Hand-over after the visit to a laboratory-equipment supplier

They sell under their own label to contract labs, install the machines and service them with their own technicians. They want a benchtop automated pipetting workstation that fills all 96 wells of a plate at once. Volume: 120 a year.

**The work**
- 5 to 200 µL per well. Every well within 2 % at 200 µL and 10 % at 5 µL.
- Three stations for ANSI/SLAS labware, 1.5 kg in all. 384-well plates too, in four dips.
- It takes and drops universal 200 µL tips itself: 52 mm long, 5.3 mm mouth, in racks 60.5 mm high. Tight tips need 1,000 N for a full rack.
- One 200 µL transfer from station to station within 25 s. 200 plates a day, 250 days a year, five years.

**The place**
- Bench space 850 mm wide including anything that moves out, 400 mm deep without the mains lead, 700 mm high. Two people carry it: 30 kg at most.
- 230 V, no more than 220 W.
- Spills happen; everything gets wiped with 70 % ethanol.
- Their tablet belongs on the front and must charge there: 165 x 255 x 7.5 mm, USB-C in the lower edge.

**Safety**
- IEC 61010-1. Nothing may press a hand with more than 150 N. Nothing may drop when power fails. One stop control cuts all drives.

**Service**
- The pipetting unit comes off with hand tools and goes back without realignment.

**Money**
- Works cost 5,500 dollars, tablet excluded. Tooling for the whole machine 25,000 dollars.

**Who makes it**
An instrument builder with machining, sheet-metal, printing and assembly shops. Its regular suppliers cover moulding, casting, forging, extrusion, stamping, grinding, gears, springs, finishing and electronics.

The designer's answer:

## What 96 tips ask of the machine

The hardest load is not pipetting but fitting tips: 1,000 N, pressed between head and tray. The same machine must never press a hand with more than 150 N. These two demands settle the layout and the lift.

A 384-well plate needs shifts of ±2.25 mm in both directions, so there are four axes: X between stations, Y fore and aft, Z for the head and P for the pistons.

| Question | Chosen | Alternative | Why it loses |
|---|---|---|---|
| Reaching three stations | Tray slides under a fixed head | Head travels on a crossbeam | The 1,000 N would travel 276 mm along the beam, with the head's drive and leads |
| Moving liquid | 96 pistons on one plate | One pump and a manifold | A shared air source can't hold each channel's volume |
| Piston diameter | 3 mm: 7.07 µL/mm | 4 mm: 12.6 µL/mm | At 5 µL, 10 % is 0.07 mm of stroke with 3 mm, only 0.04 mm with 4 mm |
| Tray drive | Rack under the tray | Belt loop inside the plinth | Travel is 290 mm, the plinth 252 mm wide |
| Large covers | Printed and painted | Moulded | Moulds for the three largest: an estimated 118,000 dollars against 25,000 |

With stations 138 mm apart, the 442 mm tray needs ±140.25 mm and gets ±145 mm. It sweeps 442 + 290 = 732 mm.

## A C-frame that closes the seating force

The X blocks stay on the saddle under the head, so seating force goes straight down wherever the tray stands. An 8 mm upright and two 12 mm gussets carry it back up. At the lift's 1,400 N limit, the gussets' rear strips take 1,400 × 82/68 = 1,690 N over 384 mm², or 4.4 MPa. Stiffness matters more than strength here.

The frame is aluminium because of the 30 kg limit. The 15 mm base weighs about 3.8 kg; in steel it would weigh 11 kg and take the machine to about 33 kg.

## Pressing tips hard and hands gently

A 1.2 N m stepper drives a 12 x 4 ball screw at 1.5:1. Its current is capped at 1.55 of 2.8 A: 1.2 × 1.5 × 0.55 × 2π/0.004 × 0.9 gives about 1,400 N.

The head only rests on the nut. If it meets a hand, the nut runs on for up to 15 mm and the hand bears the head's weight, about 65 N. After 3 mm a sensor loses the nut and logic gates bar further downward steps. They allow seating only with the tip rack under the head and the head at least 49 mm down, when the nozzles are already entering the tips. The nut then pulls on four shoulder screws; their 2.2 mm necks see 1,400/(4 × 3.8) = 92 MPa.

The Z blocks take a couple of 1,400 × 108.5/88 = 1,726 N, 863 N per block against a 4.61 kN rating. A spring-applied brake sits on the screw itself, so with the power off it holds the head even if the belt is broken. It holds 0.5 N m; the head needs 65 × 0.004/2π = 0.04 N m.

With the brake released, a broken belt would let the head sink unseen by the motor's encoder. So the screw runs on through the brake and carries a disc with 12 notches, which turns in a slotted switch on the upright. Its 24 edges come every 4/24 = 0.17 mm of travel. Once they are more than two out of step with the motor's encoder, the controller drops the brake.

## Ninety-six equal strokes

200 µL takes 28.3 mm of the 30 mm upstroke. Downwards, 4 mm blows out and the last 6 mm drives the stripper.

Each piston runs through a spring-energised lip seal. The cylinder is 4.5 mm wide and never guides the piston, so of each channel's bores only the gland and the piston's hole need reaming. A 2 mm silicone pad, squeezed 0.3 mm, holds all heads down without 96 fasteners.

Ejecting needs an estimated 280 N for the tips, 96 × 1.2 = 115 N for seal drag and 29 N for the springs: 424 N against the axis rating of 600 N. A 10 x 2 ball screw on a 2:1 belt does this. At 600 N its life is (2.4/0.6)³ = 64 million turns; 250,000 plates at about 40 turns need 10 million. The motor's current is capped at 0.54 of 2 A, so that it stalls at 0.55 × 2 × 0.27 × 2π/0.002 × 0.9 = about 840 N, within the axis's short peak of 850 N; at 1.75 A it would reach 2.7 kN.

## Tray and small shift

Tray, rails, rack and load weigh about 4 kg. The X motor's 0.42 N m on an 8 mm pinion radius gives 52 N at stall; 30 N accelerates the tray at over 7 m/s².

Y uses an 8 mm lead screw with its current capped at 0.95 of 1.3 A: 0.19 × 2π/0.008 × 0.65 = about 100 N. Its steep thread lets a hand push it back with power off.

## Materials and processes at 120 a year

| Pieces | Material | Process | What it asks of the shape |
|---|---|---|---|
| Frame, tray, axis and head plates | 6061-T6 | Milled; mostly anodised, base powder coated | Few set-ups, shoulders and dowels for alignment |
| Rear cover | DC01 steel | Laser, two bends, powder coat | One thickness |
| Hood, cap, skirt, plinth, sill | ABS V0 | Filament printing, paint | Flat printing faces; threaded inserts in all but the cap |
| Cradle | PA12 | Powder printing, paint | Open pockets |
| Head casing | 6063-T6 | Extruded, sawn, drilled | Constant section |
| Pistons, 11,520 a year | Stainless 316 | Cold headed, ground | Plain shank and head |
| Nozzles, 11,520 a year | Stainless 303 | Turned, broached | All round but the key socket |
| Stripper | Stainless 303 | Milled | Flat plate |
| Rack, pinion | Stainless 303, brass | Rack milled, pinion hobbed | Run-out for the hob |

Motors, ball screws, rails, bearings, belts, seals, supply, brake and switches are bought.

## Leads, spills and the stop button

Only the head's four leads flex far. They hang in a rolling loop of about 55 mm radius, twelve times the thickest lead. The tray carries no wires.

A 2 mm kerb surrounds the plinth's opening, the tray has drip grooves, and the base well drains through four holes. The stop button cuts the motor supply and drops the brake. Printed covers around mains and drives are flame-retardant.

## Building it and getting back in

Column and Z spindle come first, then the XY stage, built on the bench where the rack's mesh can be seen. Pistons go one by one through plate and seals before pad and retainer close them in. The plate centres itself on the seals, then its pillars are tightened.

For service, cap, rear cover and hood come off; four screws, two plugs and two lead clips release the head, which returns onto two dowels. A worn nozzle screws out with a 2 mm key once the stripper is off.

## Check against the brief

| Target | Verdict |
|---|---|
| 96 wells, 5 to 200 µL | Met: stroke allows 212 µL |
| 2 % and 10 % accuracy | 2 % to be tested; 10 % open until the stretch of the air is worked out, then to be tested |
| Three stations, 384 wells | Travel met: 145 mm against 140.25 mm, Y ±5 mm; tip alignment over 384 wells to be tested |
| 1.5 kg | Met: the X drive's rated 30 N moves tray and load, about 4 kg, at over 7 m/s² |
| Tips, 1,000 N | Drive stalls at about 1,400 N; force in motion, ejection and frame deflection to be tested |
| 25 s | 15.7 s at set speeds, plus ramps; to be tested |
| Five years' duty | Piston screw has life in hand; seals, belts and other drives to be tested |
| 850 x 400 x 700 mm | Met: 732 x 350 x 628 mm with tablet |
| 30 kg | Estimated 25.9 kg; to be weighed |
| 220 W | 6.3 A fuse × 24 V/0.85 = 178 W; to be tested |
| 150 N on a hand | 65 N down, 52 N in X, 100 N in Y; to be tested. Open while tips are seated: up to 1,400 N then closes the gap between stripper and rack rim from 18 to 14 mm, so a guard must keep fingers out |
| No drop, one stop | Brake and cut-off provided; to be tested |
| IEC 61010-1, ethanol | Open until the lift has passed its test without the belt, a guard keeps fingers out while tips are seated and the tray's grooves stay outside the kerb; all else to be tested. Ethanol can craze the acrylic light bar, which needs another clear plastic |
| Tablet | Docked, with 5 V and 1.5 A; charging in use to be tested |
| Head removal | Hand tools and dowels; repeatability to be tested |
| 5,500 dollars, 25,000 tooling | Not costed; pieces, assembly and tooling must be priced before release; served by printed covers, milled plate and bought drives |

Weak spots, all open but the last:
- Each channel holds about 455 µL of air above its nozzle at home. A 10 mm liquid column stretches that alone by 0.44 µL, 9 % of 5 µL, so small volumes need their own calibration. Whether that keeps every well within 10 % must be worked out for different liquids and filling heights, then tested.

- At the full 5 mm Y shift the outer edge of a drip groove, where liquid falls off, comes inside the kerb; at the working 2.25 mm it stays 0.7 mm outside. The tray must become wider, with its grooves further out.
- If the lift's belt breaks while the brake is released, the head sinks under its own weight until the notched disc has given the alarm and the brake has dropped. Before release, a test with the belt taken off must show that the brake catches the head, and how far it sinks first.
- Head service means removing three covers.

design.py (build123d, millimetres) builds the pieces and their assembly, and ends with product, the parts list, where each made piece names the folder of its shop programs. Part 1 of 4:

FILE: design.py
"""Benchtop 96-channel pipetting workstation, three stations, 5 to 200 microlitres."""

import functools
import math

from build123d import *

# Heights count from the bench, x and y from the middle of the nozzle array.

UP, DOWN, FRONT, REAR, LEFT, RIGHT = (0, 0, 1), (0, 0, -1), (0, -1, 0), (0, 1, 0), (-1, 0, 0), (1, 0, 0)
LOW, HIGH = (Align.CENTER, Align.CENTER, Align.MIN), (Align.CENTER, Align.CENTER, Align.MAX)


def tan(degrees):
    return math.tan(math.radians(degrees))


def cos(degrees):
    return math.cos(math.radians(degrees))


def sin(degrees):
    return math.sin(math.radians(degrees))


def grid(xs, ys):
    return [(x, y) for x in xs for y in ys]


def both(size, about=0):
    return about - size, about + size


def row(count, pitch, about=0):
    return [about + (k - (count - 1) / 2) * pitch for k in range(count)]


def ring(radius, angles, x=0, y=0):
    return [(x + radius * cos(a), y + radius * sin(a)) for a in angles]


# Metric screws: pitch, clearance hole, counterbore, countersunk head
PITCH = {3: 0.5, 4: 0.7, 5: 0.8, 6: 1}
CLEAR = {3: 3.4, 4: 4.5, 5: 5.5, 6: 6.6}
LOOSE = {3: 4, 4: 4.8}  # for the screws of printed covers
COUNTERBORE = {3: 6.5, 4: 8, 5: 10, 6: 11}
COUNTERSINK = {3: 6.72, 4: 8.96, 5: 11.2, 6: 13.44}
INSERT_L = {3: 4, 4: 8}
DOWEL_D, DOWEL_L, DOWEL_IN = 4, 12, 6
DOWEL_SLOT = (7, DOWEL_D + 0.02)  # for the second dowel of a pair
LEAD_IN, PILOT_PLAY = 0.5, 0.05

# Labware: ANSI/SLAS 1-2004 footprint, ANSI/SLAS 4-2004 well positions
WELL_PITCH = 9
CHANNELS = grid(row(12, WELL_PITCH), row(8, WELL_PITCH))
PLATE_L, PLATE_W, PLATE_R = 127.76, 85.48, 3.2
STATION_PITCH = 138
STATIONS = row(3, STATION_PITCH)

X_TRAVEL, Y_TRAVEL, Z_DOWN, Z_UP, P_DOWN, P_UP, EJECT = 145, 5, 60, 40, 10, 30, 6
LIFT, SEATING = 15, 49  # the head only rests on the Z nut, and can rise so far off it; from so far down the nozzles enter the tips

# Base
BASE_W, BASE_FRONT, BASE_REAR, BASE_R, BASE_BEVEL = 280, -159, 191, 30, 5
BASE_Z, BASE_T = 2, 15
BASE_TOP = BASE_Z + BASE_T
BASE_SINK = 7  # counterbores from below
WELL_W, WELL_FRONT, WELL_REAR, WELL_DEEP = 56, -52.5, 60, 5  # room for the X encoder and the leads; it ends short of the column
DRAINS, DRAIN_D = grid(both(17), both(30)), 8  # what gets into the well runs out onto the bench
FEET, FOOT_D, FOOT_H, FOOT_SEAT = grid(both(100), (-100, 145)), 20, 10, 2.8
EARTH_STUDS = ((116, 145), (104, 112))  # the inlet's earth alone; the bonding leads

# Column
BODY_W = 252
UPRIGHT_Y, UPRIGHT_T, UPRIGHT_TOP = 75, 8, 520
UPRIGHT_BACK = UPRIGHT_Y + UPRIGHT_T
UPRIGHT_FOOT_SCREWS = grid((-105, -40, 40, 105), [UPRIGHT_Y + UPRIGHT_T / 2])
UPRIGHT_STUD = (100, 55)  # earth
UPRIGHT_DOWELS = grid(both(90), [UPRIGHT_Y + UPRIGHT_T / 2])
ARM_WINDOW, CABLE_ARCH = (48, 306, 451), (48, 50)  # width, from, to; width, height
HEAD_PORT, CRADLE_PORT, PORT_D = (-103, 445), (-103, 472), 22  # cable ways
GUSSET_X, GUSSET_T, GUSSET_REAR, GUSSET_TOP = 66, 12, 158, 485
GUSSET_SCREWS_Z = (45, 240.5, 325, 385, 465)
GUSSET_FOOT_SCREWS_Y = (100, 146)
GUSSET_WINDOWS, GUSSET_WINDOW_Y = ((60, 190), (255, 310), (335, 395), (415, 455)), (104, 142)
COVER_REAR, COVER_T, COVER_BEND, COVER_GAP = 164, 1.21, 2.5, 0.3
COVER_IN = BODY_W / 2 - COVER_T
COVER_SCREW_Y, COVER_SCREWS_Z = 88.5, (27, 268.5, 510)
COVER_BLOCK, COVER_BLOCK_PITCH = (12, 11, 20), 13
FAN_AT, FAN_S, FAN_T, FAN_P = (0, 85), 60, 25, 50
INLET_AT, INLET_CUT, INLET_P = (96, 75), (27.5, 47.5), 40  # IEC 60320 C14 with switch and fuse
COVER_STUD = (100, 32)
STOP_AT, STOP_HOLE = (112, 478), 16.2  # y, z of the stop button on the right side
VENTS, VENT = grid((-96, 96), row(9, 8, 420)), (36, 3.5)
GRILLE = [(z, 2 * math.sqrt(28**2 - (abs(z) + 1) ** 2)) for z in row(8, 6.5)]  # height and length of the fan's slots

# Hood, cap, skirt and plinth
WALL, CORNER_R, SEAM = 3, 20, 0.3
NOSE_Y, NOSE_Z, NOSE_R, FACE_LEAN, CHIN_LEAN = -113.5, 302.5, 30, 15, 32
HOOD_Z, HOOD_RISE, HOOD_LEDGE = 253, 3, 14
BOSS_S, BOSS_L = 12, 14  # for the inserts that take the screws from behind the upright
HOOD_SCREWS = grid(both(116), (295, 345, 488))
EYE_S, EYE_H, EYE_D, EYE_MOUTH, EYE_AXIS = 24, 9, 6.5, 3, 4.5  # the cradle's leads snap into eyes inside the hood
WALL_EYES, FACE_EYES = grid((30, -25), [490]), grid([-92], (138, 70))  # y, z on the left wall; x, y as on the cradle
CAP_FALL, CAP_LEAN, CAP_CREST_Y = 6.5, 35, 97
CAP_TOP, CAP_TOP_R, CAP_HEM, CAP_HEM_R = 550.5, 85, 522, 72
CAP_TAB_T, CAP_TAB_W, CAP_RIBS_Y = 2.5, 10, (-15, 45)
SKIRT_W, SKIRT_Z, SKIRT_FRONT, SKIRT_LEAN, SKIRT_R, SKIRT_GAP, SKIRT_LAND = 231, 242.5, -60.5, 30, 10, 2, 0.4
SKIRT_SCREWS = grid(both(104), [250.5])
PLINTH_FRONT, PLINTH_TOP, PLINTH_LEAN = -120, 76, 25
OPENING_L, OPENING_W, KERB_W, KERB_H = 122, 104, 1.5, 2  # for the saddle; the kerb round it keeps spills out
PLINTH_SCREWS, SILL_SCREWS, SILL_LAP = grid(both(106), (38, 67)), grid(both(32), [66]), 4

# Cradle and tablet: x across, y up the hood's face, z out of it
CRADLE_Z, CRADLE_W, CRADLE_H, CRADLE_T, CRADLE_BEVEL = 317, 172, 158, 18, 15
CRADLE_BACK, CRADLE_SLOT, CRADLE_LEDGE = 7, 8.2, 63
CRADLE_WINDOW_W, CRADLE_SILL = 156, 69.5
CRADLE_PLAY, DOCK_PLAY, DOCK_RAMP = 0.4, 0.2, (81, 96)  # the slot closes in at its foot and leads the tablet onto its plug
CRADLE_ROOM = (120, 19, 56)  # width, from, to
CRADLE_SCREWS, CRADLE_LEAD_Y = grid(both(72), (40, 140)), 30
BAR_L, BAR_W, BAR_Y = 103, 3.5, 28.5
TABLET_W, TABLET_H, TABLET_T, TABLET_R = 165, 255, 7.5, 8
SCREEN_W, SCREEN_H, SCREEN_TOP = 152, 236, 13.5
USB_GRIP, USB_SHELL = (12, 24, 6.5), (8.3, 6.5, 2.5)  # USB Type-C plug

# Miniature profile rails, ISO 12090-2 sizes 12 and 15: rail width, height, waist, hole pitch, height over the block,
# gap under the block, block width, length, steel length, hole pitch along and across, thread depth
RAIL_12 = dict(w=12, h=8, waist=10, pitch=25, top=13, gap=3, wide=27, long=34.7, steel=21.7, along=15, across=20, deep=3.5)
RAIL_15 = dict(w=15, h=10, waist=12.6, pitch=40, top=16, gap=4, wide=32, long=42.1, steel=26.7, along=20, across=25, deep=4)
RAIL_SINK, RAIL_SEAT = 4.5, 1
SIDE_BUFFER = dict(d=12, h=10, seat=7, m=3)  # X and Y: struck from the side, the rubber is squeezed against its steel sleeve and the screw's head
BUFFERS = {"X": SIDE_BUFFER, "Y": SIDE_BUFFER, "Z": dict(d=16, h=10, seat=3, m=4), "P": dict(d=12, h=7, seat=2.5, m=3)}

# Steppers, NEMA ICS 16 flanges: side, hole pitch, hole, pilot, pilot height, shaft, front and rear cap, room for the screws' heads
NEMA_17 = dict(side=42.3, pitch=31, hole=3, pilot=22, boss=2, shaft=5, front=8, rear=9, relief=0)  # tapped M3
NEMA_23 = dict(side=56.4, pitch=47.14, hole=5.1, pilot=38.1, boss=1.6, shaft=8, front=5, rear=14, relief=4.8)  # plain holes through the flange
X_MOTOR, Y_MOTOR = dict(NEMA_17, long=40, out=24), dict(NEMA_17, long=34, out=33, shaft=8)
Z_MOTOR, P_MOTOR = dict(NEMA_23, long=56, out=21), dict(NEMA_17, long=48, out=24)
ENCODER_T, SHAFT_FLAT, MOTOR_THREAD = 12, 15, 4.5
MOTOR_WASHER = (4.3, 9, 0.8)  # ISO 7089 M4

# Home switch and its flag
SWITCH_P, SWITCH_EAR, SWITCH_H = 19, 3, 11
FLAG_T, FLAG_L, FLAG_FOOT, FLAG_H = 0.91, 16, 14, 9
FLAG_HOLES = grid([9.5], both(4.5))
FLAG_LEAD = FLAG_L / 2 - 1  # from the flag's middle to the beam, at the end of travel

# Stop button for a 16 mm hole, with two contacts that it forces open
STOP = dict(thread=16, long=9.5, collar=20, collar_h=5, panel=2, nut_h=4, head=30, head_h=14, rise=27, stem=13, travel=4, blocks=17.8, deep=28, tab=6)
STOP_TABS = grid(both(4.4), both(6.7))

# Tray and X axis
TRAY_L, TRAY_W, TRAY_Z, TRAY_T, TRAY_R = 442, 116, 80, 21, 3
NEST_L, NEST_W, NEST_DEEP = 128.4, 86.1, 3  # for the largest footprint of ANSI/SLAS 1-2004, 128.26 x 85.98
NEST_RELIEF, NEST_LEAD_IN = 8, 1.2  # the corners are cleared for any radius
NEST_Z = TRAY_Z + TRAY_T - NEST_DEEP
RECESS_L, RECESS_W, RECESS_DEEP = 434, 96, 8
RECESS_Z = TRAY_Z + RECESS_DEEP
SHAFT_WAY = (2 * X_TRAVEL + 14, 9, 4)  # length, width and depth of the groove over the X motor's shaft
DRIP_Y, DRIP_W, DRIP_DEEP = 54.5, 4, 1.5  # grooves that make spills drip off outside the plinth's kerb
X_RAIL_Y, X_RAIL_L, X_BLOCK_X = 32, 404, 40
X_RAIL_Z = RECESS_Z + RAIL_SEAT
X_RAIL_SCREWS = grid(row(16, RAIL_12["pitch"]), both(X_RAIL_Y))
X_BLOCKS = grid(both(X_BLOCK_X), both(X_RAIL_Y))
X_BLOCK_SCREWS = [p for x, y in X_BLOCKS for p in grid(both(RAIL_12["along"] / 2, x), both(RAIL_12["across"] / 2, y))]
X_BUFFERS = grid(both(X_BLOCK_X + RAIL_12["long"] / 2 + X_TRAVEL + SIDE_BUFFER["d"] / 2), both(X_RAIL_Y))
MODULE, PINION_TEETH, RACK_TEETH, BACKLASH = 0.8, 20, 126, 0.05
PINION_R = MODULE * PINION_TEETH / 2
PINION_FACE, PINION_HUB_D, PINION_HUB_L, PINION_SET_Z = 6, 13.5, 7, 4
RACK_L, RACK_W, RACK_T, RACK_SINK = RACK_TEETH * math.pi * MODULE, 10, 8, 4.3
RACK_SCREWS = grid(row(5, 70), [PINION_R + 5])
X_SWITCH, X_SWITCH_SINK = (-31, -4), 3
X_FLAG = (X_SWITCH[0] + STATIONS[0], X_SWITCH[1])  # it stands in the switch while the tip rack is under the head

# Saddle and Y axis
SADDLE_TOP = X_RAIL_Z - RAIL_12["top"]
SADDLE_L, SADDLE_W, SADDLE_T, SADDLE_RAISED, SADDLE_WING, SADDLE_RECESS = 190, 92, 12, 116, 8, 2
SADDLE_Z = SADDLE_TOP - SADDLE_T
SADDLE_PORT, SWITCH_POCKET = (-47, 0), (27, 26)
X_STOPS, X_STOP_H = grid(both(X_BLOCK_X), [X_RAIL_Y - (RAIL_12["wide"] + DOWEL_D) / 2]), 3  # dowels that the rear blocks are pushed against
Y_RAIL_X, Y_RAIL_L, Y_BLOCK_Y = 75, 88, 22
Y_RAIL_Z = SADDLE_Z - RAIL_12["top"]
Y_RAIL_SCREWS_Y = row(4, RAIL_12["pitch"])
Y_BLOCKS = grid(both(Y_RAIL_X), both(Y_BLOCK_Y))
Y_BLOCK_SCREWS = [p for x, y in Y_BLOCKS for p in grid(both(RAIL_12["across"] / 2, x), both(RAIL_12["along"] / 2, y))]
Y_BUFFERS_Y = both(Y_BLOCK_Y + RAIL_12["long"] / 2 + Y_TRAVEL + SIDE_BUFFER["d"] / 2)
Y_STOPS = grid([Y_RAIL_X + (RAIL_12["wide"] + DOWEL_D) / 2], both(Y_BLOCK_Y))  # dowels that the right blocks are pushed against
RISER_W, RISER_L, RISER_SCREWS_Y, RISER_DOWELS_Y = 16, 114, both(25), both(42)
Y_AXIS_Z, Y_MOTOR_Y = 39, -61
Y_PITCH, Y_STARTS = 2, 4  # Tr8 x 8 stalls at 100 N, and a hand pushes it back
Y_LEAD = Y_PITCH * Y_STARTS
Y_BRACKET, Y_BRACKET_SCREWS_X = (48, 8, 45), both(8)
Y_NUT_Y, Y_NUT_BLOCK, Y_NUT_SCREWS_X = -36, (32, 16, 36), both(10)
Y_NUT_HOLES, Y_NUT_FLANGE = ring(8, (0, 90, 180, 270)), 3.5
Y_SWITCH_Y = Y_NUT_Y - Y_TRAVEL - FLAG_LEAD

# Fixed end of both ball screws, counted from the shoulder
BEARING_IN, BEARING_OUT, BEARING_W = 8, 22, 7
SEAT_DEEP, LIP_D = 2 * BEARING_W - 0.6, 18  # paired rings come up to 0.5 under size: the cap always bears on them, never on the housing
BEARING_CAP_S, BEARING_CAP_T, BEARING_CAP_SCREWS, BEARING_CAP_THREAD = 34, 4, grid(both(13), both(13)), 7
SPACER_D, SPACER_BORE, SPACER_L, LOCK_NUT_T, JOURNAL_L, DRIVE_D, DRIVE_L = 11.5, 8.2, 5, 4, 25, 6, 15

# Toothed belts and pulleys
HTD_3M = dict(pitch=3, wide=9, back=0.8, land=0.38, tooth=((0.35, 1.15), (0.65, 0.94), (1.1, 0)), face=10.3, flange=1.2, hub=7.5, groove=(2.3, 1.5, 1.3))
GT2 = dict(pitch=2, wide=6, back=0.38, land=0.25, tooth=((0.22, 0.7), (0.68, 0)), face=7, flange=1, hub=7, groove=(1.4, 0.9, 0.75))
Z_TEETH, P_TEETH = (30, 20, 50), (40, 20, 126)  # on the screw, on the motor, in the belt


def belt_span(form, teeth):
    """Distance between the two shafts of a toothed belt."""
    r1, r2 = [n * form["pitch"] / (2 * math.pi) for n in teeth[:2]]
    b = teeth[2] * form["pitch"] - math.pi * (r1 + r2)
    return (b + math.sqrt(b * b - 8 * (r1 - r2) ** 2)) / 4


def belt_line(form):
    """From the end of a pulley's hub to the middle of its teeth."""
    return form["hub"] + form["flange"] + form["face"] / 2


# Z axis
Z_RAIL_X, Z_RAIL_L, Z_BLOCK_PITCH = 45, 240, 88
CARRIAGE_W, CARRIAGE_T, CARRIAGE_H, CARRIAGE_MID = 138, 12, 132, 388
CARRIAGE_BACK = UPRIGHT_Y + RAIL_SEAT - RAIL_15["top"]
CARRIAGE_FRONT = CARRIAGE_BACK - CARRIAGE_T
Z_RAIL_MID = CARRIAGE_MID + (Z_UP - Z_DOWN) / 2
Z_RAIL_SCREWS = grid(both(Z_RAIL_X), row(6, RAIL_15["pitch"], Z_RAIL_MID))
Z_BLOCKS = grid(both(Z_RAIL_X), both(Z_BLOCK_PITCH / 2, CARRIAGE_MID))
Z_BLOCK_SCREWS = [p for x, z in Z_BLOCKS for p in grid(both(RAIL_15["across"] / 2, x), both(RAIL_15["along"] / 2, z))]
Z_STOPS = grid([(RAIL_15["wide"] + DOWEL_D) / 2 - Z_RAIL_X], both(Z_BLOCK_PITCH / 2, CARRIAGE_MID))  # dowels that are pushed against the left blocks
Z_SCREW_Y, Z_SHOULDER, Z_THREAD = 108.5, 272, 184
Z_NUT = dict(d=12, lead=4, body=24, long=40, flange=40, thick=10, flats=30, holes=ring(16, (45, 135, 225, 315)))
Z_BLOCK_W, Z_BLOCK_REAR, Z_FIXED_T, Z_TOP_T = 76, 24, 18, 12
Z_FIXED_Z, Z_TOP_Z = Z_SHOULDER - SEAT_DEEP, Z_SHOULDER + Z_THREAD - 4
Z_BLOCK_SCREWS_X, Z_BLOCK_DOWELS_X = both(27), both(8)
ARM_W, ARM_T, ARM_REAR, ARM_SCREWS = 44, 28, 19, grid(both(15), both(7))
ARM_Z, WING_SPAN, WING_FRONT, NUT_PLAY = CARRIAGE_MID - ARM_T / 2, 90, 12.5, 0.4
SHOULDER = dict(d=4, long=30, m=3, thread=7, neck=(2.2, 1.5), head=(7, 3), key=2)  # the nut's flange slides on four shoulder screws, and pulls on their heads to seat the tips
SHOULDER_SINK = SHOULDER["long"] - Z_NUT["thick"] - LIFT
SENSOR_S, SENSOR_L, SENSOR_HOLE, SENSOR_GAP, SENSOR_SINK = 8, 20, 13, 1, 4  # it loses sight of the nut once that has dropped 3 from under the head
SENSOR_FACE, SENSOR_GROOVE = -Z_NUT["body"] / 2 - SENSOR_GAP, SENSOR_S + 0.2
Z_BUFFERS = grid(both(29.5), [0])  # on both sides of the screw, so that its thrust ends in them without a moment
STOP_POST_L = ARM_Z - Z_DOWN - BUFFERS["Z"]["h"] - Z_FIXED_Z - Z_FIXED_T
SEAT_FLAG = (Z_SCREW_Y + FLAG_HOLES[0][0], ARM_Z + FLAG_L / 2)  # y, z on the arm's left wing
SEAT_SWITCH = (SEAT_FLAG[0], ARM_Z - SEATING)  # on the left gusset
Z_MOTOR_X, Z_MOTOR_Z, Z_PLATE_T, Z_PLATE_Y = 28, 212, 8, (98, 162)
Z_MOTOR_Y = Z_SCREW_Y + math.sqrt(belt_span(HTD_3M, Z_TEETH) ** 2 - Z_MOTOR_X**2)
Z_PLATE_SCREWS_Y, Z_PLATE_PLAY = (120, 146), 0.1
Z_BELT_Z = Z_SHOULDER - JOURNAL_L - belt_line(HTD_3M)
BRAKE_D, BRAKE_L, BRAKE_SCREWS = 46, 28, ring(20, (90, 210, 330))
TURN_DISC, TURN_HUB, TURN_NOTCHES, TURN_SET_Z = (39, 1), (13.5, 8), (12, 12, 4.5), 4.5  # its notches show whether the Z screw turns with its motor
TURN_Z = Z_TOP_Z + Z_TOP_T + BRAKE_L + SWITCH_P / 2 + 4.5  # the disc's switch stands clear of the brake
Z_TAIL = TURN_Z - TURN_DISC[1] / 2 + TURN_HUB[1] - Z_SHOULDER - Z_THREAD  # from the thread's end up through brake and disc
Z_FLAG_Z, Z_OVERRUN = 438, 5  # from home up to the buffers
Z_SWITCH_Z = Z_FLAG_Z + FLAG_L / 2 + Z_UP - Z_OVERRUN
CARRIAGE_PORT, CARRIAGE_PORT_D = (-16, 436), 12  # for the rest sensor's lead

# Head
HEAD_Z, CASING_L, CASING_W, CASING_R = 217, 136, 90, 4
COLLAR_TOP = HEAD_Z + Z_UP + 2  # the casing never leaves the skirt's collar, so no finger gets over its lip
CASING_H, CASING_WALL, CASING_SCREWS = 100, 3, grid(both(45), (14, 39))  # all in the rear wall
CASING_ROOM = 0.6  # at the other three walls, for the extrusion's tolerance
STRIPPER_L, STRIPPER_W, STRIPPER_T, STRIPPER_HOLE = 132, 67, 4.4, 5.6
TIP_Z, TIP_L, TIP_MOUTH = 211.6, 52, 5.3
NOZZLE_D, NOZZLE_END_D, NOZZLE_OUT, NOZZLE_BORE = 5.2, 4.4, 14, 1.6  # fits universal 200 microlitre tips
NOZZLE_CONE = NOZZLE_OUT - HEAD_Z + TIP_Z
TIP_SEAL_Z, TIP_SEAL_BORE, NOZZLE_GROOVE = 209, 3.2, (3.4, 1.3)  # an O-ring, squeezed by a sixth, grips and seals each tip; the cone only steers it
NOZZLE_FLANGE, NOZZLE_NECK, NOZZLE_STUD = (6.8, 2.5), (3, 1.3), (4, 4.5)
NOZZLE_SOCKET, NOZZLE_PILOT = (2.05, 3), (2.1, 4)  # for a 2 mm hexagon key
BLOCK_L, BLOCK_W, BLOCK_H = CASING_L - 2 * (CASING_WALL + CASING_ROOM), CASING_W - 2 * CASING_WALL - CASING_ROOM, 53
BLOCK_TOP = HEAD_Z + BLOCK_H
ROOT_GLAND = (6.2, 0.8)  # for an O-ring 4 x 1, squeezed by a fifth
CYLINDER_D, CYLINDER_Z = 4.5, 9  # a piston that leans as far as its plate lets it stays 0.25 off the wall
SEAL_GLAND, GLAND_FLOOR, GLAND_LEAD_IN = (6, 2.4), (5.8, 3), 0.3  # reamed for a lip seal, whose locking ring keeps it from shifting with the stroke
SEAL_PLATE_L, SEAL_PLATE_W, SEAL_PLATE_T, SEAL_SCREWS = 105, 82, 4, grid(row(5, 18), both(38))
SEAL_DOWELS, PISTON_WAY, PISTON_LEAD_IN = grid(both(45), [37]), 3.5, 0.6
PISTON_GUIDE = 3.1  # reamed in the piston plate: no head lies more than 0.06 off its hole's middle
PISTON_D, PISTON_L, PISTON_HEAD, PISTON_TIP = 3, 56.5, (5, 1.5), (0.3, 0.8)  # 7.07 microlitres a millimetre
PAD_L, PAD_W, PAD_T, PAD_SQUEEZE = 104, 68, 2, 0.3  # it holds each head down with 8 N, against 1.2 N of seal drag
PAD_R, PAD_ROOM = 2.5, 0.8
PAD_POCKET = PISTON_HEAD[1] + PAD_T - PAD_SQUEEZE
PISTON_PLATE_L, PISTON_PLATE_T, RETAINER_T, RETAINER_SCREWS = 128, 9, 10, grid(row(3, 36), both(38))
RETAINER_DOWELS, SCREW_ROOM = grid(both(58), [0]), (14, 5)  # the ball screw's end dips into the retainer
PISTON_PLATE_Z = BLOCK_TOP + SEAL_PLATE_T + 3 + P_DOWN  # it stops on the heads of the seal plate's screws
RETAINER_Z = PISTON_PLATE_Z + PISTON_PLATE_T
RODS, ROD_D, ROD_PLAY, ROD_HEAD_D, ROD_THREAD = grid(both(58.5), both(15)), 6, 0.1, 10.5, 7
ROD_FLATS = (5, 5)  # across and long; with the stripper down, a spanner holds the rod there
ROD_L, ROD_HEAD_L = BLOCK_H + EJECT, PISTON_PLATE_Z - P_DOWN - BLOCK_TOP
SPRING_D, SPRING_WIRE, SPRING_L, SPRING_FREE, SPRING_COILS = 8.2, 0.7, 28, 38, 11
POSTS, POST_D, POST_IN, POST_THREAD = grid(both(57.5), both(34.5)), 8, 6, 11
PILLARS, PILLAR_D, PILLAR_BORE, PILLAR_L, PILLAR_IN, PILLAR_SINK = grid(both(27), both(18)), 10, 5.5, 58, 2.5, 8
PILLAR_FLOAT = 0.5  # in the retainer: the pistons centre their plate on the seals before the pillars are tightened
CROSSHEAD_Z = RETAINER_Z + RETAINER_T + PILLAR_L - 2 * PILLAR_IN
CROSSHEAD_L, CROSSHEAD_W, CROSSHEAD_T, CROSSHEAD_WAIST, CROSSHEAD_SINK = 136, 90, 16, (92, 64), 6
BUSH_D, BUSH_L, BUSH_BOND = 15, 24, 0.04  # linear ball bush 8 x 15 x 24, and room for its retaining compound
P_NUT = dict(d=10, lead=2, body=18, long=28, flange=35, thick=5, flats=22, holes=ring(13.5, (30, 150, 210, 330)))
TOP_PLATE_Z = CROSSHEAD_Z + CROSSHEAD_T + P_UP + BUFFERS["P"]["h"]
TOP_PLATE_L, TOP_PLATE_T, TOP_PLATE_FRONT, MOTOR_SHELF_T, MOTOR_SHELF_W = 158, 17, -45, 4, 48
POST_L = TOP_PLATE_Z - BLOCK_TOP + 2 * POST_IN
P_SHOULDER, P_THREAD = TOP_PLATE_Z + TOP_PLATE_T - SEAT_DEEP, 82
P_MOTOR_X, P_MOTOR_Z = -belt_span(GT2, P_TEETH), TOP_PLATE_Z + TOP_PLATE_T - MOTOR_SHELF_T
P_BELT_Z = P_SHOULDER + JOURNAL_L + GT2["flange"] + GT2["face"] / 2
P_BUFFERS = grid(both(40), [0])
P_FLAG_Z = CROSSHEAD_Z + CROSSHEAD_T / 2
P_SWITCH_Z = P_FLAG_Z + P_UP + FLAG_LEAD
LEAD_NOTCH, LEAD_NOTCH_R = (-4, CARRIAGE_FRONT + 3), 12  # in the top plate, over the P switch
CHEEK_T, CHEEK_SCREWS_Z, CHEEK_SCREWS_Y = 8, row(3, 24, 368), (-36, 41)
CHEEK_DOWELS_Z, CHEEK_DOWEL_Y, CHEEK_RELIEF = (328, 405), 31, 4  # the P motor stands in the left cheek's relief
CHEEK_X = (CARRIAGE_W + CHEEK_T) / 2

# Labware on the tray
RACK_STEPS = ((123, 82, 44.5), (118, 77, 47.7), (107, 71, 55))  # length, width and top of the tip rack's box, rim and deck
RACK_TOP, RACK_COLLAR_D = 60.5, 7.6
TROUGH_L, TROUGH_W, TROUGH_H, TROUGH_RIBS = 120, 80, 27, row(5, 18)
TUBE_BLOCK_L, TUBE_BLOCK_W, TUBE_BLOCK_H, TUBE_BLOCK_NOTCH = 125, 82, 27.5, (20, 5.5)
TUBE_D, TUBE_DEEP = 6, 20  # for 0.2 ml tubes

# Electrics
SUPPLY_L, SUPPLY_W, SUPPLY_T, SUPPLY_Y, SUPPLY_Z = 194, 55, 26, 123, 345  # above the screws that tighten the Z belt
SUPPLY_SCREWS = grid(both(24, SUPPLY_Y), both(92, SUPPLY_Z))
BOARD_L, BOARD_W, BOARD_T, BOARD_Y, BOARD_Z, STANDOFF_L = 220, 70, 1.6, 122, 407, 8
BOARD_HOLES = grid((-106, -8, 73), both(31))  # along and across the board
BOARD_SCREWS = [(BOARD_Y + v, BOARD_Z + u) for u, v in BOARD_HOLES]
BOARD_X = -(GUSSET_X + GUSSET_T / 2 + STANDOFF_L)
SUPPLY_X = -BOARD_X
DRIVERS, PLUG_EDGE, PLUG_H = {"Y": -55, "X": -27, "Z": 11, "P": 39}, 29, 7
PLUGS = {"24 V": (-103, 13), "brake": (-104, -3), "fan": (-104, -16), "USB": (61, PLUG_EDGE), "light": (61, -PLUG_EDGE)}  # along and across the board
PLUGS |= {"stop": (-87, PLUG_EDGE), "seat": (-41, PLUG_EDGE), "rest": (25, PLUG_EDGE), "turn": (90, -PLUG_EDGE)}
for axis, along in DRIVERS.items():
    PLUGS |= {f"{axis} motor": (along, PLUG_EDGE), f"{axis} home": (along + 7, -PLUG_EDGE)}
    if axis != "Y":
        PLUGS[f"{axis} encoder"] = (along - 6, -PLUG_EDGE)
TERMINAL_T, WASHER_T = 0.8, 0.9
CLIP_D, TOP_CLIP_D, CLIP_OFFSET = 8, 5, 10  # both are smaller than the bundles that they grip
LOOMS = {  # clips on the gussets: bore, x of the face, the way that it looks, y of the screws, the way to the leads, heights
    "Signal": (8, -GUSSET_X - GUSSET_T / 2, LEFT, 99, REAR, (197, 125)),
    "Motor": (10, -GUSSET_X - GUSSET_T / 2, LEFT, 148, FRONT, (197, 125)),
    "Supply": (8, -GUSSET_X + GUSSET_T / 2, RIGHT, 148, FRONT, (418, 340)),
    "Mains": (5, GUSSET_X + GUSSET_T / 2, RIGHT, 99, REAR, (197,)),
}
LOOM_SCREWS = sorted({(y, z) for *_, y, _, heights in LOOMS.values() for z in heights})
LOOP_CLIP, CHEEK_CLIP = (-100, 385), (-41, 392)  # the two ends of the head's rolling loop: x, z on the upright; y, z on the left cheek
LOOP_Z = 354  # the middle of its half circle, whose radius is twelve times the thickest lead's diameter
TOP_CLIP_SCREWS = grid([-42], both(16))  # on the top plate


def facing(point, way):
    """A place at the point whose z runs along way."""
    return Plane(origin=point, z_dir=way).location


def at_z(spots, z):
    return [(x, y, z) for x, y in spots]


def at_y(spots, y):
    return [(x, y, z) for x, z in spots]


def at_x(spots, x):
    return [(x, y, z) for y, z in spots]


def square(side, x=0, y=0):
    return grid(both(side / 2, x), both(side / 2, y))


@functools.cache
def turned(*profile):
    """A solid of revolution about z from (radius, z) corners."""
    with BuildPart() as body:
        with BuildSketch(Plane.XZ):
            Polygon(*profile, align=None)
        revolve(axis=Axis.Z)
    return body.part


def holes(points, face, *steps, lead=0):
    """Stepped holes, each step a (diameter, depth), into a face that looks along face; lead chamfers the mouth."""
    profile, last = [(0, 0)] + [(steps[0][0] / 2 + lead, 0)] * (lead > 0), lead
    for d, depth in steps:
        profile += [(d / 2, -last), (d / 2, -depth)]
        last = depth
    with Locations(*[facing(p, face) for p in points]):
        add(turned(*profile, (0, -last)), mode=Mode.SUBTRACT)


def tapped(points, face, m, depth):
    """Blind threads; the core hole runs on for two and a half pitches."""
    holes(points, face, (m, depth), (m - PITCH[m], depth + 2.5 * PITCH[m]))


def bored(points, face, *steps):
    """Seats and pilots, with a lead-in."""
    holes(points, face, *steps, lead=LEAD_IN)


def dowel_holes(points, face, through=0):
    """Blind, or through a plate of that thickness."""
    bored(points, face, *([(DOWEL_D, through)] if through else [(DOWEL_D, DOWEL_IN + 1), (DOWEL_D - 0.2, DOWEL_IN + 2)]))


def dowel_pair(points, face, through=0):
    """A hole for the first dowel; for the second, a slot that points at it."""
    dowel_holes(points[:1], face, through)
    with BuildSketch(Plane(points[1], Vector(points[1]) - Vector(points[0]), face)) as slot:
        SlotOverall(*DOWEL_SLOT)
    extrude(slot.sketch, amount=-(through or DOWEL_IN + 0.5), mode=Mode.SUBTRACT)


def counterbored(points, face, m, through, sink):
    holes(points, face, (COUNTERBORE[m], sink), (CLEAR[m], through))


def countersunk(points, face, m, through):
    r, head = CLEAR[m] / 2, COUNTERSINK[m] / 2
    with Locations(*[facing(p, face) for p in points]):
        add(turned((0, 0), (head, 0), (r, r - head), (r, -through), (0, -through)), mode=Mode.SUBTRACT)


def insert_holes(points, face, m):
    holes(points, face, (m + 1, INSERT_L[m] + 2))


def block(x, y, z, mode=Mode.ADD):
    """A box between two values on each axis."""
    with Locations(tuple(sum(v) / 2 for v in (x, y, z))):
        Box(*[abs(v[1] - v[0]) for v in (x, y, z)], mode=mode)


def pocket(plane, centres, length, width, radius, depth):
    """Pockets with round corners, sunk from the plane."""
    with BuildSketch(plane) as outline:
        with Locations(*centres):
            RectangleRounded(length, width, radius)
    extrude(outline.sketch, amount=depth, dir=-plane.z_dir, mode=Mode.SUBTRACT)


def top_at(z):
    return Plane.XY.offset(z)


def front_at(y):
    """A plane that looks to the front; its coordinates are x and z."""
    return Plane.XZ.offset(-y)


def side_at(x):
    """A plane that looks to the right; its coordinates are y and z."""
    return Plane.YZ.offset(x)


def span(ends):
    """Middle and length of a pair of ends."""
    return (ends[0] + ends[1]) / 2, ends[1] - ends[0]


# ---------------------------------------------------------------- Covers


def face_y(z, inset=0):
    """The hood's leaning face."""
    return NOSE_Y + (z - NOSE_Z) * tan(FACE_LEAN) + inset / cos(FACE_LEAN)


def chin_y(z, inset=0):
    return NOSE_Y + (NOSE_Z - z) * tan(CHIN_LEAN) + inset / cos(CHIN_LEAN)


def hood_bottom(y):
    return HOOD_Z + (UPRIGHT_Y - y) * tan(HOOD_RISE)


def crest(y, top, radius):
    """Height of a line that falls to the front and rolls down to the rear on the radius."""
    if y < CAP_CREST_Y - radius * sin(CAP_FALL):
        return top - radius + radius / cos(CAP_FALL) + (y - CAP_CREST_Y) * tan(CAP_FALL)
    return top - radius + math.sqrt(radius**2 - (y - CAP_CREST_Y) ** 2)


def under_crest(top, radius, end):
    """All that lies under such a line, across the machine; the line runs level behind y = end."""
    start, far = CAP_CREST_Y - radius * sin(CAP_FALL), 200
    on = [(y, crest(y, top, radius)) for y in (-far, start, (start + end) / 2, end)]
    with BuildPart() as below:
        with BuildSketch(Plane.YZ):
            with BuildLine():
                ThreePointArc(*on[1:])
                Polyline(on[3], (far, on[3][1]), (far, 0), (-far, 0), on[0], on[1])
            make_face()
        extrude(amount=far, both=True)
    return below.part


def under_hood(lift):
    """All that lies under the hood's rising floor, moved up by lift."""
    far = 200
    with BuildPart() as below:
        with BuildSketch(Plane.YZ):
            Polygon((-far, 0), (far, 0), (far, hood_bottom(far) + lift), (-far, hood_bottom(-far) + lift), align=None)
        extrude(amount=far, both=True)
    return below.part


def prow(front, rear, width, radius, nose=0):
    """A body between a flat rear and a front drawn as (y, z) corners from below; its front edges are rounded."""
    with BuildPart() as body:
        with BuildSketch(Plane.YZ) as side:
            Polygon((rear, front[0][1]), (rear, front[-1][1]), *front[::-1], align=None)
            if nose:
                fillet(side.vertices().sort_by(Axis.X)[0], nose)
        extrude(amount=width / 2, both=True)
        flanks = body.faces().filter_by(Axis.X).edges()
        fillet([e for e in flanks if e.center().Y < 0 and e.bounding_box().size.Z > 1], radius)
    return body.part


def bosses(spots, wall=0):
    """Blocks on the upright's face, each with the hole for an M4 insert; they reach out to the side wall at x = wall."""
    for x, z in spots:
        block((x - math.copysign(BOSS_S / 2, x), math.copysign(wall or abs(x) + BOSS_S / 2, x)), (UPRIGHT_Y - BOSS_L, UPRIGHT_Y), both(BOSS_S / 2, z))
    insert_holes(at_y(spots, UPRIGHT_Y), REAR, 4)


def hood_body(inset):
    nose = NOSE_Z + inset * (1 / cos(CHIN_LEAN) - 1 / cos(FACE_LEAN)) / (tan(FACE_LEAN) + tan(CHIN_LEAN))
    front = [(chin_y(SKIRT_Z - 10, inset), SKIRT_Z - 10), (face_y(nose, inset), nose), (face_y(CAP_TOP, inset), CAP_TOP)]
    return prow(front, UPRIGHT_Y + inset, BODY_W - 2 * inset, CORNER_R - inset, NOSE_R - inset)


CRADLE_PLANE = Plane(origin=(0, face_y(CRADLE_Z), CRADLE_Z), x_dir=RIGHT, z_dir=(0, -cos(FACE_LEAN), sin(FACE_LEAN)))
FACE_OUT = tuple(CRADLE_PLANE.z_dir)
HOOD_PLANE = Plane(origin=(0, UPRIGHT_Y, HOOD_Z), x_dir=RIGHT, z_dir=(0, sin(HOOD_RISE), cos(HOOD_RISE)))
HEM_END = COVER_REAR - COVER_T - COVER_BEND  # where the rear cover's corner starts


def on_face(spots, out):
    return [tuple(CRADLE_PLANE.from_local_coords((x, y, out))) for x, y in spots]


def lead_eye():
    """It stands on z = 0; the leads run along y."""
    with BuildPart() as eye:
        with BuildSketch():
            Rectangle(EYE_S, EYE_S)
        extrude(amount=EYE_H, taper=45)
        holes([(0, EYE_S / 2, EYE_AXIS)], REAR, (EYE_D, EYE_S))
        block(both(EYE_MOUTH / 2), both(EYE_S / 2), (EYE_AXIS, EYE_H), Mode.SUBTRACT)
    return eye.part


def hood_in_place():
    wall = BODY_W / 2 - WALL
    with BuildPart() as hood:
        add(hood_body(0))
        add(under_crest(CAP_HEM, CAP_HEM_R, HEM_END), mode=Mode.INTERSECT)
        add(under_hood(0), mode=Mode.SUBTRACT)
        add(hood_body(WALL) - under_hood(WALL), mode=Mode.SUBTRACT)
        middle, length = span((SKIRT_FRONT - 6, UPRIGHT_Y + SKIRT_R))  # the opening in the floor, which the skirt closes
        pocket(top_at(HOOD_Z + 20), [(0, middle)], BODY_W - 2 * HOOD_LEDGE, length, SKIRT_R - WALL, 20 + WALL)
        with BuildSketch(front_at(UPRIGHT_Y)):  # a bracket under each boss
            for x, z in HOOD_SCREWS:
                side, inner, foot = math.copysign(1, x), abs(x) - BOSS_S / 2, z - BOSS_S / 2
                Polygon(*[(side * inner, foot), (side * wall, foot - wall + inner), (side * wall, foot)][::int(side)], align=None)
        extrude(amount=BOSS_L)
        bosses(HOOD_SCREWS, wall)
        with Locations(*[Plane(p, UP, RIGHT) for p in at_x(WALL_EYES, -wall)], *[Plane(p, RIGHT, -CRADLE_PLANE.z_dir) for p in on_face(FACE_EYES, -WALL)]):
            add(lead_eye())
        holes(on_face(CRADLE_SCREWS, 0), FACE_OUT, (LOOSE[3], WALL + 1))
        holes(on_face([(0, CRADLE_LEAD_Y)], 0), FACE_OUT, (PORT_D, WALL + 1))
    return hood.part


def make_hood():
    """Its floor lies on z = 0."""
    with BuildPart() as hood:
        add(HOOD_PLANE.to_local_coords(hood_in_place()))
    return hood.part


CAP_FRONT_Z = (crest(NOSE_Y, CAP_HEM, CAP_HEM_R) - NOSE_Z) / (1 - tan(FACE_LEAN) * tan(CAP_FALL)) + NOSE_Z  # where the hem meets the hood's face
CAP_PLANE = Plane(origin=(0, 0, crest(0, CAP_TOP, CAP_TOP_R)), x_dir=RIGHT, z_dir=(0, -sin(CAP_FALL), cos(CAP_FALL)))


def cap_body(inset):
    """Its front carries the hood's round corners on at a flatter lean; behind the upright it follows the rear cover."""
    seam = Plane(origin=(0, face_y(CAP_FRONT_Z), CAP_FRONT_Z), x_dir=RIGHT, z_dir=CAP_PLANE.z_dir)
    lean, reach = CAP_LEAN + CAP_FALL, 70
    with BuildPart() as body:
        with BuildSketch(seam.offset(-reach)):
            with Locations((0, inset / cos(lean) - reach * tan(lean))):
                RectangleRounded(BODY_W - 2 * inset, 2 * BODY_W, CORNER_R + 0.6 - inset, align=(Align.CENTER, Align.MIN))
        extrude(amount=2 * reach / cos(lean), dir=(0, sin(CAP_LEAN), cos(CAP_LEAN)))
        with BuildSketch(top_at(CAP_HEM - 60)):
            with Locations((0, COVER_REAR - inset)):
                RectangleRounded(BODY_W - 2 * inset, 2 * BODY_W, 1.5 * WALL - inset, align=(Align.CENTER, Align.MAX))
        extrude(amount=100, mode=Mode.INTERSECT)
        add(under_crest(CAP_TOP - inset, CAP_TOP_R - inset, COVER_REAR + 2), mode=Mode.INTERSECT)
    return body.part


def cap_in_place():
    wall = BODY_W / 2 - WALL - 0.2
    with BuildPart() as inside:  # tabs for the rear cover's top screws, and ribs that locate it in the hood
        for side in (-1, 1):
            block((side * (COVER_IN - CAP_TAB_T), side * COVER_IN), both(CAP_TAB_W / 2, COVER_SCREW_Y), (COVER_SCREWS_Z[2] - 6, CAP_TOP))
            for y in CAP_RIBS_Y:
                hem = crest(y, CAP_HEM, CAP_HEM_R)
                block((side * (wall - 5), side * wall), both(1, y), (hem - 6, CAP_TOP))
                block((side * wall, side * (wall + 1)), both(1, y), (hem + 1, CAP_TOP))
        add(under_crest(CAP_TOP - 1, CAP_TOP_R - 1, COVER_REAR + 2), mode=Mode.INTERSECT)
    with BuildPart() as cap:
        add(cap_body(0))
        add(cap_body(WALL), mode=Mode.SUBTRACT)
        add(under_crest(CAP_HEM, CAP_HEM_R, HEM_END), mode=Mode.SUBTRACT)
        add(inside.part)
        for side in (-1, 1):
            holes([(side * (COVER_IN + 1), COVER_SCREW_Y, COVER_SCREWS_Z[2])], (side, 0, 0), (LOOSE[3], CAP_TAB_T + 2))
    return cap.part


def make_cap():
    """The flat of its roof lies on z = 0."""
    with BuildPart() as cap:
        add(CAP_PLANE.to_local_coords(cap_in_place()))
    return cap.part


def skirt_body(inset):
    front = [(SKIRT_FRONT - h * tan(SKIRT_LEAN) + inset / cos(SKIRT_LEAN), SKIRT_Z + h) for h in (inset, 40 + inset)]
    return prow(front, UPRIGHT_Y + inset, SKIRT_W - 2 * inset, SKIRT_R - inset)


def make_skirt():
    opening = [CASING_L + 2 * SKIRT_GAP, CASING_W + 2 * SKIRT_GAP, CASING_R + SKIRT_GAP]
    with BuildPart() as skirt:
        add(skirt_body(0))
        block(both(BODY_W / 2), (UPRIGHT_Y - WALL, UPRIGHT_Y), (SKIRT_Z, HOOD_Z + WALL))  # ears out to the column's edges
        add(skirt_body(WALL), mode=Mode.SUBTRACT)
        for x, z in SKIRT_SCREWS:  # webs from the bosses to the sides
            block((x, math.copysign(SKIRT_W / 2 - 1, x)), (UPRIGHT_Y - BOSS_L, UPRIGHT_Y), (SKIRT_Z + 1, HOOD_Z + WALL))
        add(under_hood(-SEAM), mode=Mode.INTERSECT)
        split(bisect_by=front_at(skirt.part.bounding_box().min.Y + SKIRT_LAND), keep=Keep.BOTTOM)  # a bead can't lay the lip's sharp edge
        with BuildSketch(top_at(SKIRT_Z + WALL)):  # collar
            RectangleRounded(opening[0] + 2 * WALL, opening[1] + 2 * WALL, opening[2] + WALL)
        extrude(amount=COLLAR_TOP - SKIRT_Z - WALL)
        pocket(top_at(COLLAR_TOP), [(0, 0)], *opening, COLLAR_TOP - SKIRT_Z)
        bosses(SKIRT_SCREWS)
    return skirt.part


def plinth_body(inset):
    front = [(PLINTH_FRONT + (z - BASE_TOP) * tan(PLINTH_LEAN) + inset / cos(PLINTH_LEAN), z) for z in (BASE_TOP - 20, PLINTH_TOP + 20)]
    with BuildPart() as body:
        add(prow(front, UPRIGHT_Y + inset, BODY_W - 2 * inset, CORNER_R - inset))
        block(both(BODY_W), both(BODY_W), (BASE_TOP - inset, PLINTH_TOP - inset), Mode.INTERSECT)
    return body.part


def make_plinth():
    """Its opening runs out to the rear, so that it slides in and out under the tray."""
    with BuildPart() as plinth:
        add(plinth_body(0))
        fillet([e for e in plinth.faces().sort_by(Axis.Z)[-1].edges() if e.center().Y < UPRIGHT_Y - 1], 1.5)
        add(plinth_body(WALL), mode=Mode.SUBTRACT)
        with BuildSketch(top_at(PLINTH_TOP)) as kerb:
            Rectangle(OPENING_L + 2 * KERB_W, OPENING_W + 2 * KERB_W)
            fillet(kerb.vertices().group_by(Axis.Y)[0], 3 + KERB_W)
        extrude(amount=KERB_H)
        pocket(top_at(PLINTH_TOP + KERB_H), [(0, OPENING_W / 2)], OPENING_L, 2 * OPENING_W, 3, KERB_H + WALL)
        bosses(PLINTH_SCREWS, BODY_W / 2 - WALL)
    return plinth.part


def make_plinth_sill():
    """It closes the plinth's opening behind the saddle, and laps under its edges."""
    half, front, under = OPENING_L / 2 - SEAM, OPENING_W / 2, PLINTH_TOP - WALL - SEAM
    with BuildPart() as sill:
        block(both(half), (front, UPRIGHT_Y), (under, PLINTH_TOP))
        block(both(half + SILL_LAP), (front, UPRIGHT_Y), (under - 2, under))
        block(both(half), (front, front + KERB_W), (PLINTH_TOP, PLINTH_TOP + KERB_H))
        bosses(SILL_SCREWS)
    return sill.part


def tablet_slot():
    """The room that the tablet takes in the cradle."""
    heights = (CRADLE_LEDGE, *DOCK_RAMP, CRADLE_H + 1)
    fronts = [CRADLE_BACK + TABLET_T + DOCK_PLAY] * 2 + [CRADLE_BACK + CRADLE_SLOT] * 2
    sides = [TABLET_W / 2 + DOCK_PLAY] * 2 + [TABLET_W / 2 + CRADLE_PLAY] * 2
    with BuildPart() as slot:
        with BuildSketch(Plane.YZ):
            Polygon((heights[0], CRADLE_BACK), (heights[-1], CRADLE_BACK), *[*zip(heights, fronts)][::-1], align=None)
        extrude(amount=CRADLE_W / 2, both=True)
        with BuildSketch():
            Polygon(*zip(sides, heights), *[(-x, y) for x, y in zip(sides, heights)][::-1], align=None)
        extrude(amount=CRADLE_T, mode=Mode.INTERSECT)
    return slot.part

def make_cradle():
    with BuildPart() as cradle:
        with BuildSketch(Plane.YZ):
            Polygon((0, 0), (CRADLE_BEVEL, CRADLE_T), (CRADLE_H, CRADLE_T), (CRADLE_H, 0), align=None)
        extrude(amount=CRADLE_W / 2, both=True)
        fillet([e for e in cradle.edges() if e.center().Z > 1], 1.2)
        add(tablet_slot(), mode=Mode.SUBTRACT)
        pocket(top_at(CRADLE_T), [(0, CRADLE_SILL + CRADLE_H / 2)], CRADLE_WINDOW_W, CRADLE_H, 3, CRADLE_T - CRADLE_BACK - 1)
        middle, length = span(CRADLE_ROOM[1:])  # for the lamp strip and the USB plug
        pocket(top_at(CRADLE_T - WALL), [(0, middle)], CRADLE_ROOM[0], length, 3, CRADLE_T)
        pocket(top_at(CRADLE_BACK - WALL), [(0, 110)], CRADLE_ROOM[0], 80, 3, CRADLE_BACK)
        block(both(USB_GRIP[0] / 2 + 0.1), (middle, CRADLE_LEDGE + 1), both(USB_GRIP[2] / 2 + 0.1, CRADLE_BACK + TABLET_T / 2), Mode.SUBTRACT)
        with BuildSketch(top_at(CRADLE_T)):
            with Locations((0, BAR_Y)):
                SlotOverall(BAR_L + 0.2, BAR_W + 0.2)
        extrude(amount=-WALL, mode=Mode.SUBTRACT)
        insert_holes(at_z(CRADLE_SCREWS, 0), DOWN, 3)
    return cradle.part


def make_light_bar():
    with BuildPart() as bar:
        with BuildSketch():
            SlotOverall(BAR_L, BAR_W)
        extrude(amount=WALL)
    return bar.part


def make_rear_cover():
    with BuildPart() as cover:
        with BuildSketch(top_at(BASE_TOP + COVER_GAP)):
            for inset, mode in ((0, Mode.ADD), (COVER_T, Mode.SUBTRACT)):
                with Locations((0, COVER_REAR - inset)):
                    RectangleRounded(BODY_W - 2 * inset, BODY_W, COVER_BEND + COVER_T - inset, align=(Align.CENTER, Align.MAX), mode=mode)
        extrude(amount=CAP_HEM)
        split(bisect_by=front_at(UPRIGHT_BACK + COVER_GAP), keep=Keep.BOTTOM)
        add(under_crest(CAP_HEM - COVER_GAP, CAP_HEM_R - COVER_GAP, HEM_END), mode=Mode.INTERSECT)
        for side in (-1, 1):
            holes(at_x(grid([COVER_SCREW_Y], COVER_SCREWS_Z), side * BODY_W / 2), (side, 0, 0), (CLEAR[3], COVER_T))
        holes(at_x([STOP_AT], BODY_W / 2), RIGHT, (STOP_HOLE, COVER_T))
        with BuildSketch(front_at(COVER_REAR)):  # vents, fan grille and inlet
            with Locations(*VENTS):
                SlotOverall(*VENT)
            for z, length in GRILLE:
                with Locations((FAN_AT[0], FAN_AT[1] + z)):
                    SlotOverall(length, VENT[1])
            with Locations(INLET_AT):
                RectangleRounded(*INLET_CUT, 1)
            with Locations(*square(FAN_P, *FAN_AT), COVER_STUD):
                Circle(CLEAR[4] / 2)
            with Locations(*grid(both(INLET_P / 2, INLET_AT[0]), [INLET_AT[1]])):
                Circle(CLEAR[3] / 2)
        extrude(amount=COVER_T, mode=Mode.SUBTRACT)
    return cover.part


# ---------------------------------------------------------------- Frame


def make_base():
    with BuildPart() as base:
        middle, length = span((BASE_FRONT, BASE_REAR))
        with BuildSketch():
            with Locations((0, middle)):
                RectangleRounded(BASE_W, length, BASE_R)
        extrude(amount=BASE_T)
        chamfer(base.edges().group_by(Axis.Z)[0], BASE_BEVEL)
        middle, length = span((WELL_FRONT, WELL_REAR))
        pocket(top_at(BASE_T), [(0, middle)], WELL_W, length, 6, WELL_DEEP)
        holes(at_z(FEET, 0), DOWN, (FOOT_D + 1, FOOT_H - BASE_Z), (4, BASE_T))
        tapped(at_z(EARTH_STUDS, BASE_T), UP, 4, 8)
        holes(at_z(DRAINS, 0), DOWN, (DRAIN_D, BASE_T))
        for pair in [UPRIGHT_DOWELS] + [grid([x], RISER_DOWELS_Y) for x in both(Y_RAIL_X)]:
            dowel_pair(at_z(pair, BASE_T), UP)
        counterbored(at_z(grid(both(GUSSET_X), GUSSET_FOOT_SCREWS_Y), 0), DOWN, 6, BASE_T, BASE_SINK)
        counterbored(at_z(grid(both(Y_RAIL_X), RISER_SCREWS_Y), 0), DOWN, 5, BASE_T, BASE_SINK)
        counterbored(at_z(UPRIGHT_FOOT_SCREWS + grid(Y_BRACKET_SCREWS_X, [Y_MOTOR_Y + Y_BRACKET[1] / 2]), 0), DOWN, 4, BASE_T, BASE_SINK)
        tapped(at_z(grid(both(SWITCH_P / 2), [Y_SWITCH_Y]), BASE_T - WELL_DEEP), UP, 3, 6)
    return base.part


Z_BLOCK_LEVELS = (Z_FIXED_Z + Z_FIXED_T / 2, Z_TOP_Z + Z_TOP_T / 2)
COVER_BLOCKS = grid(both(COVER_IN - COVER_BLOCK[0] / 2), COVER_SCREWS_Z[:2]) + grid(both(COVER_IN - CAP_TAB_T - COVER_BLOCK[0] / 2), COVER_SCREWS_Z[2:])
COVER_BLOCK_SCREWS = [p for x, z in COVER_BLOCKS for p in grid([x], both(COVER_BLOCK_PITCH / 2, z))]
LOOP_CLIP_SCREW = (LOOP_CLIP[0] + CLIP_OFFSET, LOOP_CLIP[1])
SEAT_SWITCH_SCREWS = grid(both(SWITCH_P / 2, SEAT_SWITCH[0]), [SEAT_SWITCH[1]])


def make_upright():
    """Its front face lies on y = 0."""
    with BuildPart() as upright:
        block(both(BODY_W / 2), (0, UPRIGHT_T), (BASE_TOP, UPRIGHT_TOP))
        middle, length = span(ARM_WINDOW[1:])
        pocket(front_at(0), [(0, middle)], ARM_WINDOW[0], length, 5, UPRIGHT_T)
        pocket(front_at(0), [(0, BASE_TOP)], CABLE_ARCH[0], 2 * (CABLE_ARCH[1] - BASE_TOP), 8, UPRIGHT_T)
        pocket(front_at(0), [(x, Z_RAIL_MID) for x in both(Z_RAIL_X + 0.5)], RAIL_15["w"] + 1, Z_RAIL_L + 10, 4, RAIL_SEAT)  # the inner flanks are the rails' shoulders
        for y, face in ((0, FRONT), (UPRIGHT_T, REAR)):  # chamfered on both sides, for the leads
            bored(at_y([HEAD_PORT, CRADLE_PORT], y), face, (PORT_D, UPRIGHT_T))
        countersunk(at_y(grid(both(GUSSET_X), GUSSET_SCREWS_Z), 0), FRONT, 6, UPRIGHT_T)
        countersunk(at_y(grid(Z_BLOCK_SCREWS_X, Z_BLOCK_LEVELS), 0), FRONT, 5, UPRIGHT_T)
        dowel_holes(at_y(grid(Z_BLOCK_DOWELS_X, Z_BLOCK_LEVELS), UPRIGHT_T), REAR)
        holes(at_y([UPRIGHT_STUD], 0), FRONT, (4, UPRIGHT_T))
        holes(at_y(HOOD_SCREWS + SKIRT_SCREWS + PLINTH_SCREWS + SILL_SCREWS, 0), FRONT, (LOOSE[4], UPRIGHT_T))
        holes(at_y(Z_RAIL_SCREWS + COVER_BLOCK_SCREWS + grid(both(SWITCH_P / 2), [Z_SWITCH_Z]) + grid([0], both(SWITCH_P / 2, TURN_Z)) + [LOOP_CLIP_SCREW], 0), FRONT, (3, UPRIGHT_T))
        tapped([(x, y - UPRIGHT_Y, BASE_TOP) for x, y in UPRIGHT_FOOT_SCREWS], DOWN, 4, 10)
        dowel_holes([(x, y - UPRIGHT_Y, BASE_TOP) for x, y in UPRIGHT_DOWELS], DOWN)
    return upright.part


def make_gusset():
    """Both gussets are alike: each has the threads for supply, board, seating switch and clips."""
    with BuildPart() as gusset:
        block(both(GUSSET_T / 2), (UPRIGHT_BACK, GUSSET_REAR), (BASE_TOP, GUSSET_TOP))
        y, width = span(GUSSET_WINDOW_Y)
        for window in GUSSET_WINDOWS:
            z, height = span(window)
            pocket(side_at(GUSSET_T / 2), [(y, z)], width, height, 10, GUSSET_T)
        with BuildSketch(Plane.YZ):  # the motor plate slides here to tighten the belt
            with Locations(*grid(Z_PLATE_SCREWS_Y, [Z_MOTOR_Z + Z_PLATE_T / 2])):
                SlotOverall(CLEAR[4] + 4, CLEAR[4])
        extrude(amount=GUSSET_T, both=True, mode=Mode.SUBTRACT)
        tapped(at_y(grid([0], GUSSET_SCREWS_Z), UPRIGHT_BACK), FRONT, 6, 14)
        tapped(at_z(grid([0], GUSSET_FOOT_SCREWS_Y), BASE_TOP), DOWN, 6, 14)
        holes(at_x(SUPPLY_SCREWS + BOARD_SCREWS + SEAT_SWITCH_SCREWS + LOOM_SCREWS, GUSSET_T / 2), RIGHT, (3, GUSSET_T))
    return gusset.part


def make_cover_block():
    with BuildPart() as nut:
        width, depth, height = COVER_BLOCK
        block(both(width / 2), (0, depth), both(height / 2))
        holes([(width / 2, COVER_SCREW_Y - UPRIGHT_BACK, 0)], RIGHT, (3, width))
        holes(at_y(grid([0], both(COVER_BLOCK_PITCH / 2)), 0), FRONT, (CLEAR[3], depth))
    return nut.part


# ---------------------------------------------------------------- Tray, X and Y axes

X_FLAG_SCREWS = [(X_FLAG[0] + v, X_FLAG[1] - u) for u, v in FLAG_HOLES]
X_SWITCH_SCREWS = grid([X_SWITCH[0]], both(SWITCH_P / 2, X_SWITCH[1]))


def tray_blank():
    seat = RECESS_DEEP + RAIL_SEAT
    with BuildPart() as tray:
        with BuildSketch():
            RectangleRounded(TRAY_L, TRAY_W, TRAY_R)
        extrude(amount=TRAY_T)
        with BuildSketch(top_at(TRAY_T)):
            with Locations(*grid(STATIONS, [0])):
                Rectangle(NEST_L, NEST_W)
                with GridLocations(NEST_L - NEST_RELIEF / 2, NEST_W - NEST_RELIEF / 2, 2, 2):
                    Circle(NEST_RELIEF / 2)
        extrude(amount=-NEST_DEEP, mode=Mode.SUBTRACT)
        pocket(top_at(RECESS_DEEP), [(0, 0)], RECESS_L, RECESS_W, 6, RECESS_DEEP)
        pocket(top_at(seat), grid([0], both(X_RAIL_Y + 0.5)), RECESS_L - 2, RAIL_12["w"] + 1, 3, RAIL_SEAT)  # the inner flanks are the rails' shoulders
        pocket(top_at(seat), [(0, PINION_R - MODULE + RACK_W / 2 - 0.5)], RACK_L + 8, RACK_W + 1, 3, RAIL_SEAT)  # the rear flank is the rack's shoulder
        pocket(top_at(RECESS_DEEP + SHAFT_WAY[2]), [(0, 0)], *SHAFT_WAY[:2], 3, SHAFT_WAY[2])
        tapped(at_z(X_RAIL_SCREWS + RACK_SCREWS, seat), DOWN, 3, 5.5)
        tapped(at_z(X_BUFFERS, seat), DOWN, 3, 6.5)
        tapped(at_z(X_FLAG_SCREWS, RECESS_DEEP), DOWN, 3, 6)
    return tray.part


def make_tray():
    with BuildPart() as tray:
        add(tray_blank())
        chamfer([edge for nest in tray.faces().sort_by(Axis.Z)[-1].inner_wires() for edge in nest.edges()], NEST_LEAD_IN)
        with BuildSketch():
            with Locations(*grid([0], both(DRIP_Y))):
                SlotOverall(RECESS_L, DRIP_W)
        extrude(amount=DRIP_DEEP, mode=Mode.SUBTRACT)
    return tray.part


def rack_blank():
    with BuildPart() as bar:
        block(both(RACK_L / 2), (-MODULE, RACK_W - MODULE), (0, RACK_T))
        counterbored([(x, y - PINION_R, 0) for x, y in RACK_SCREWS], DOWN, 3, RACK_T, RACK_SINK)
    return bar.part
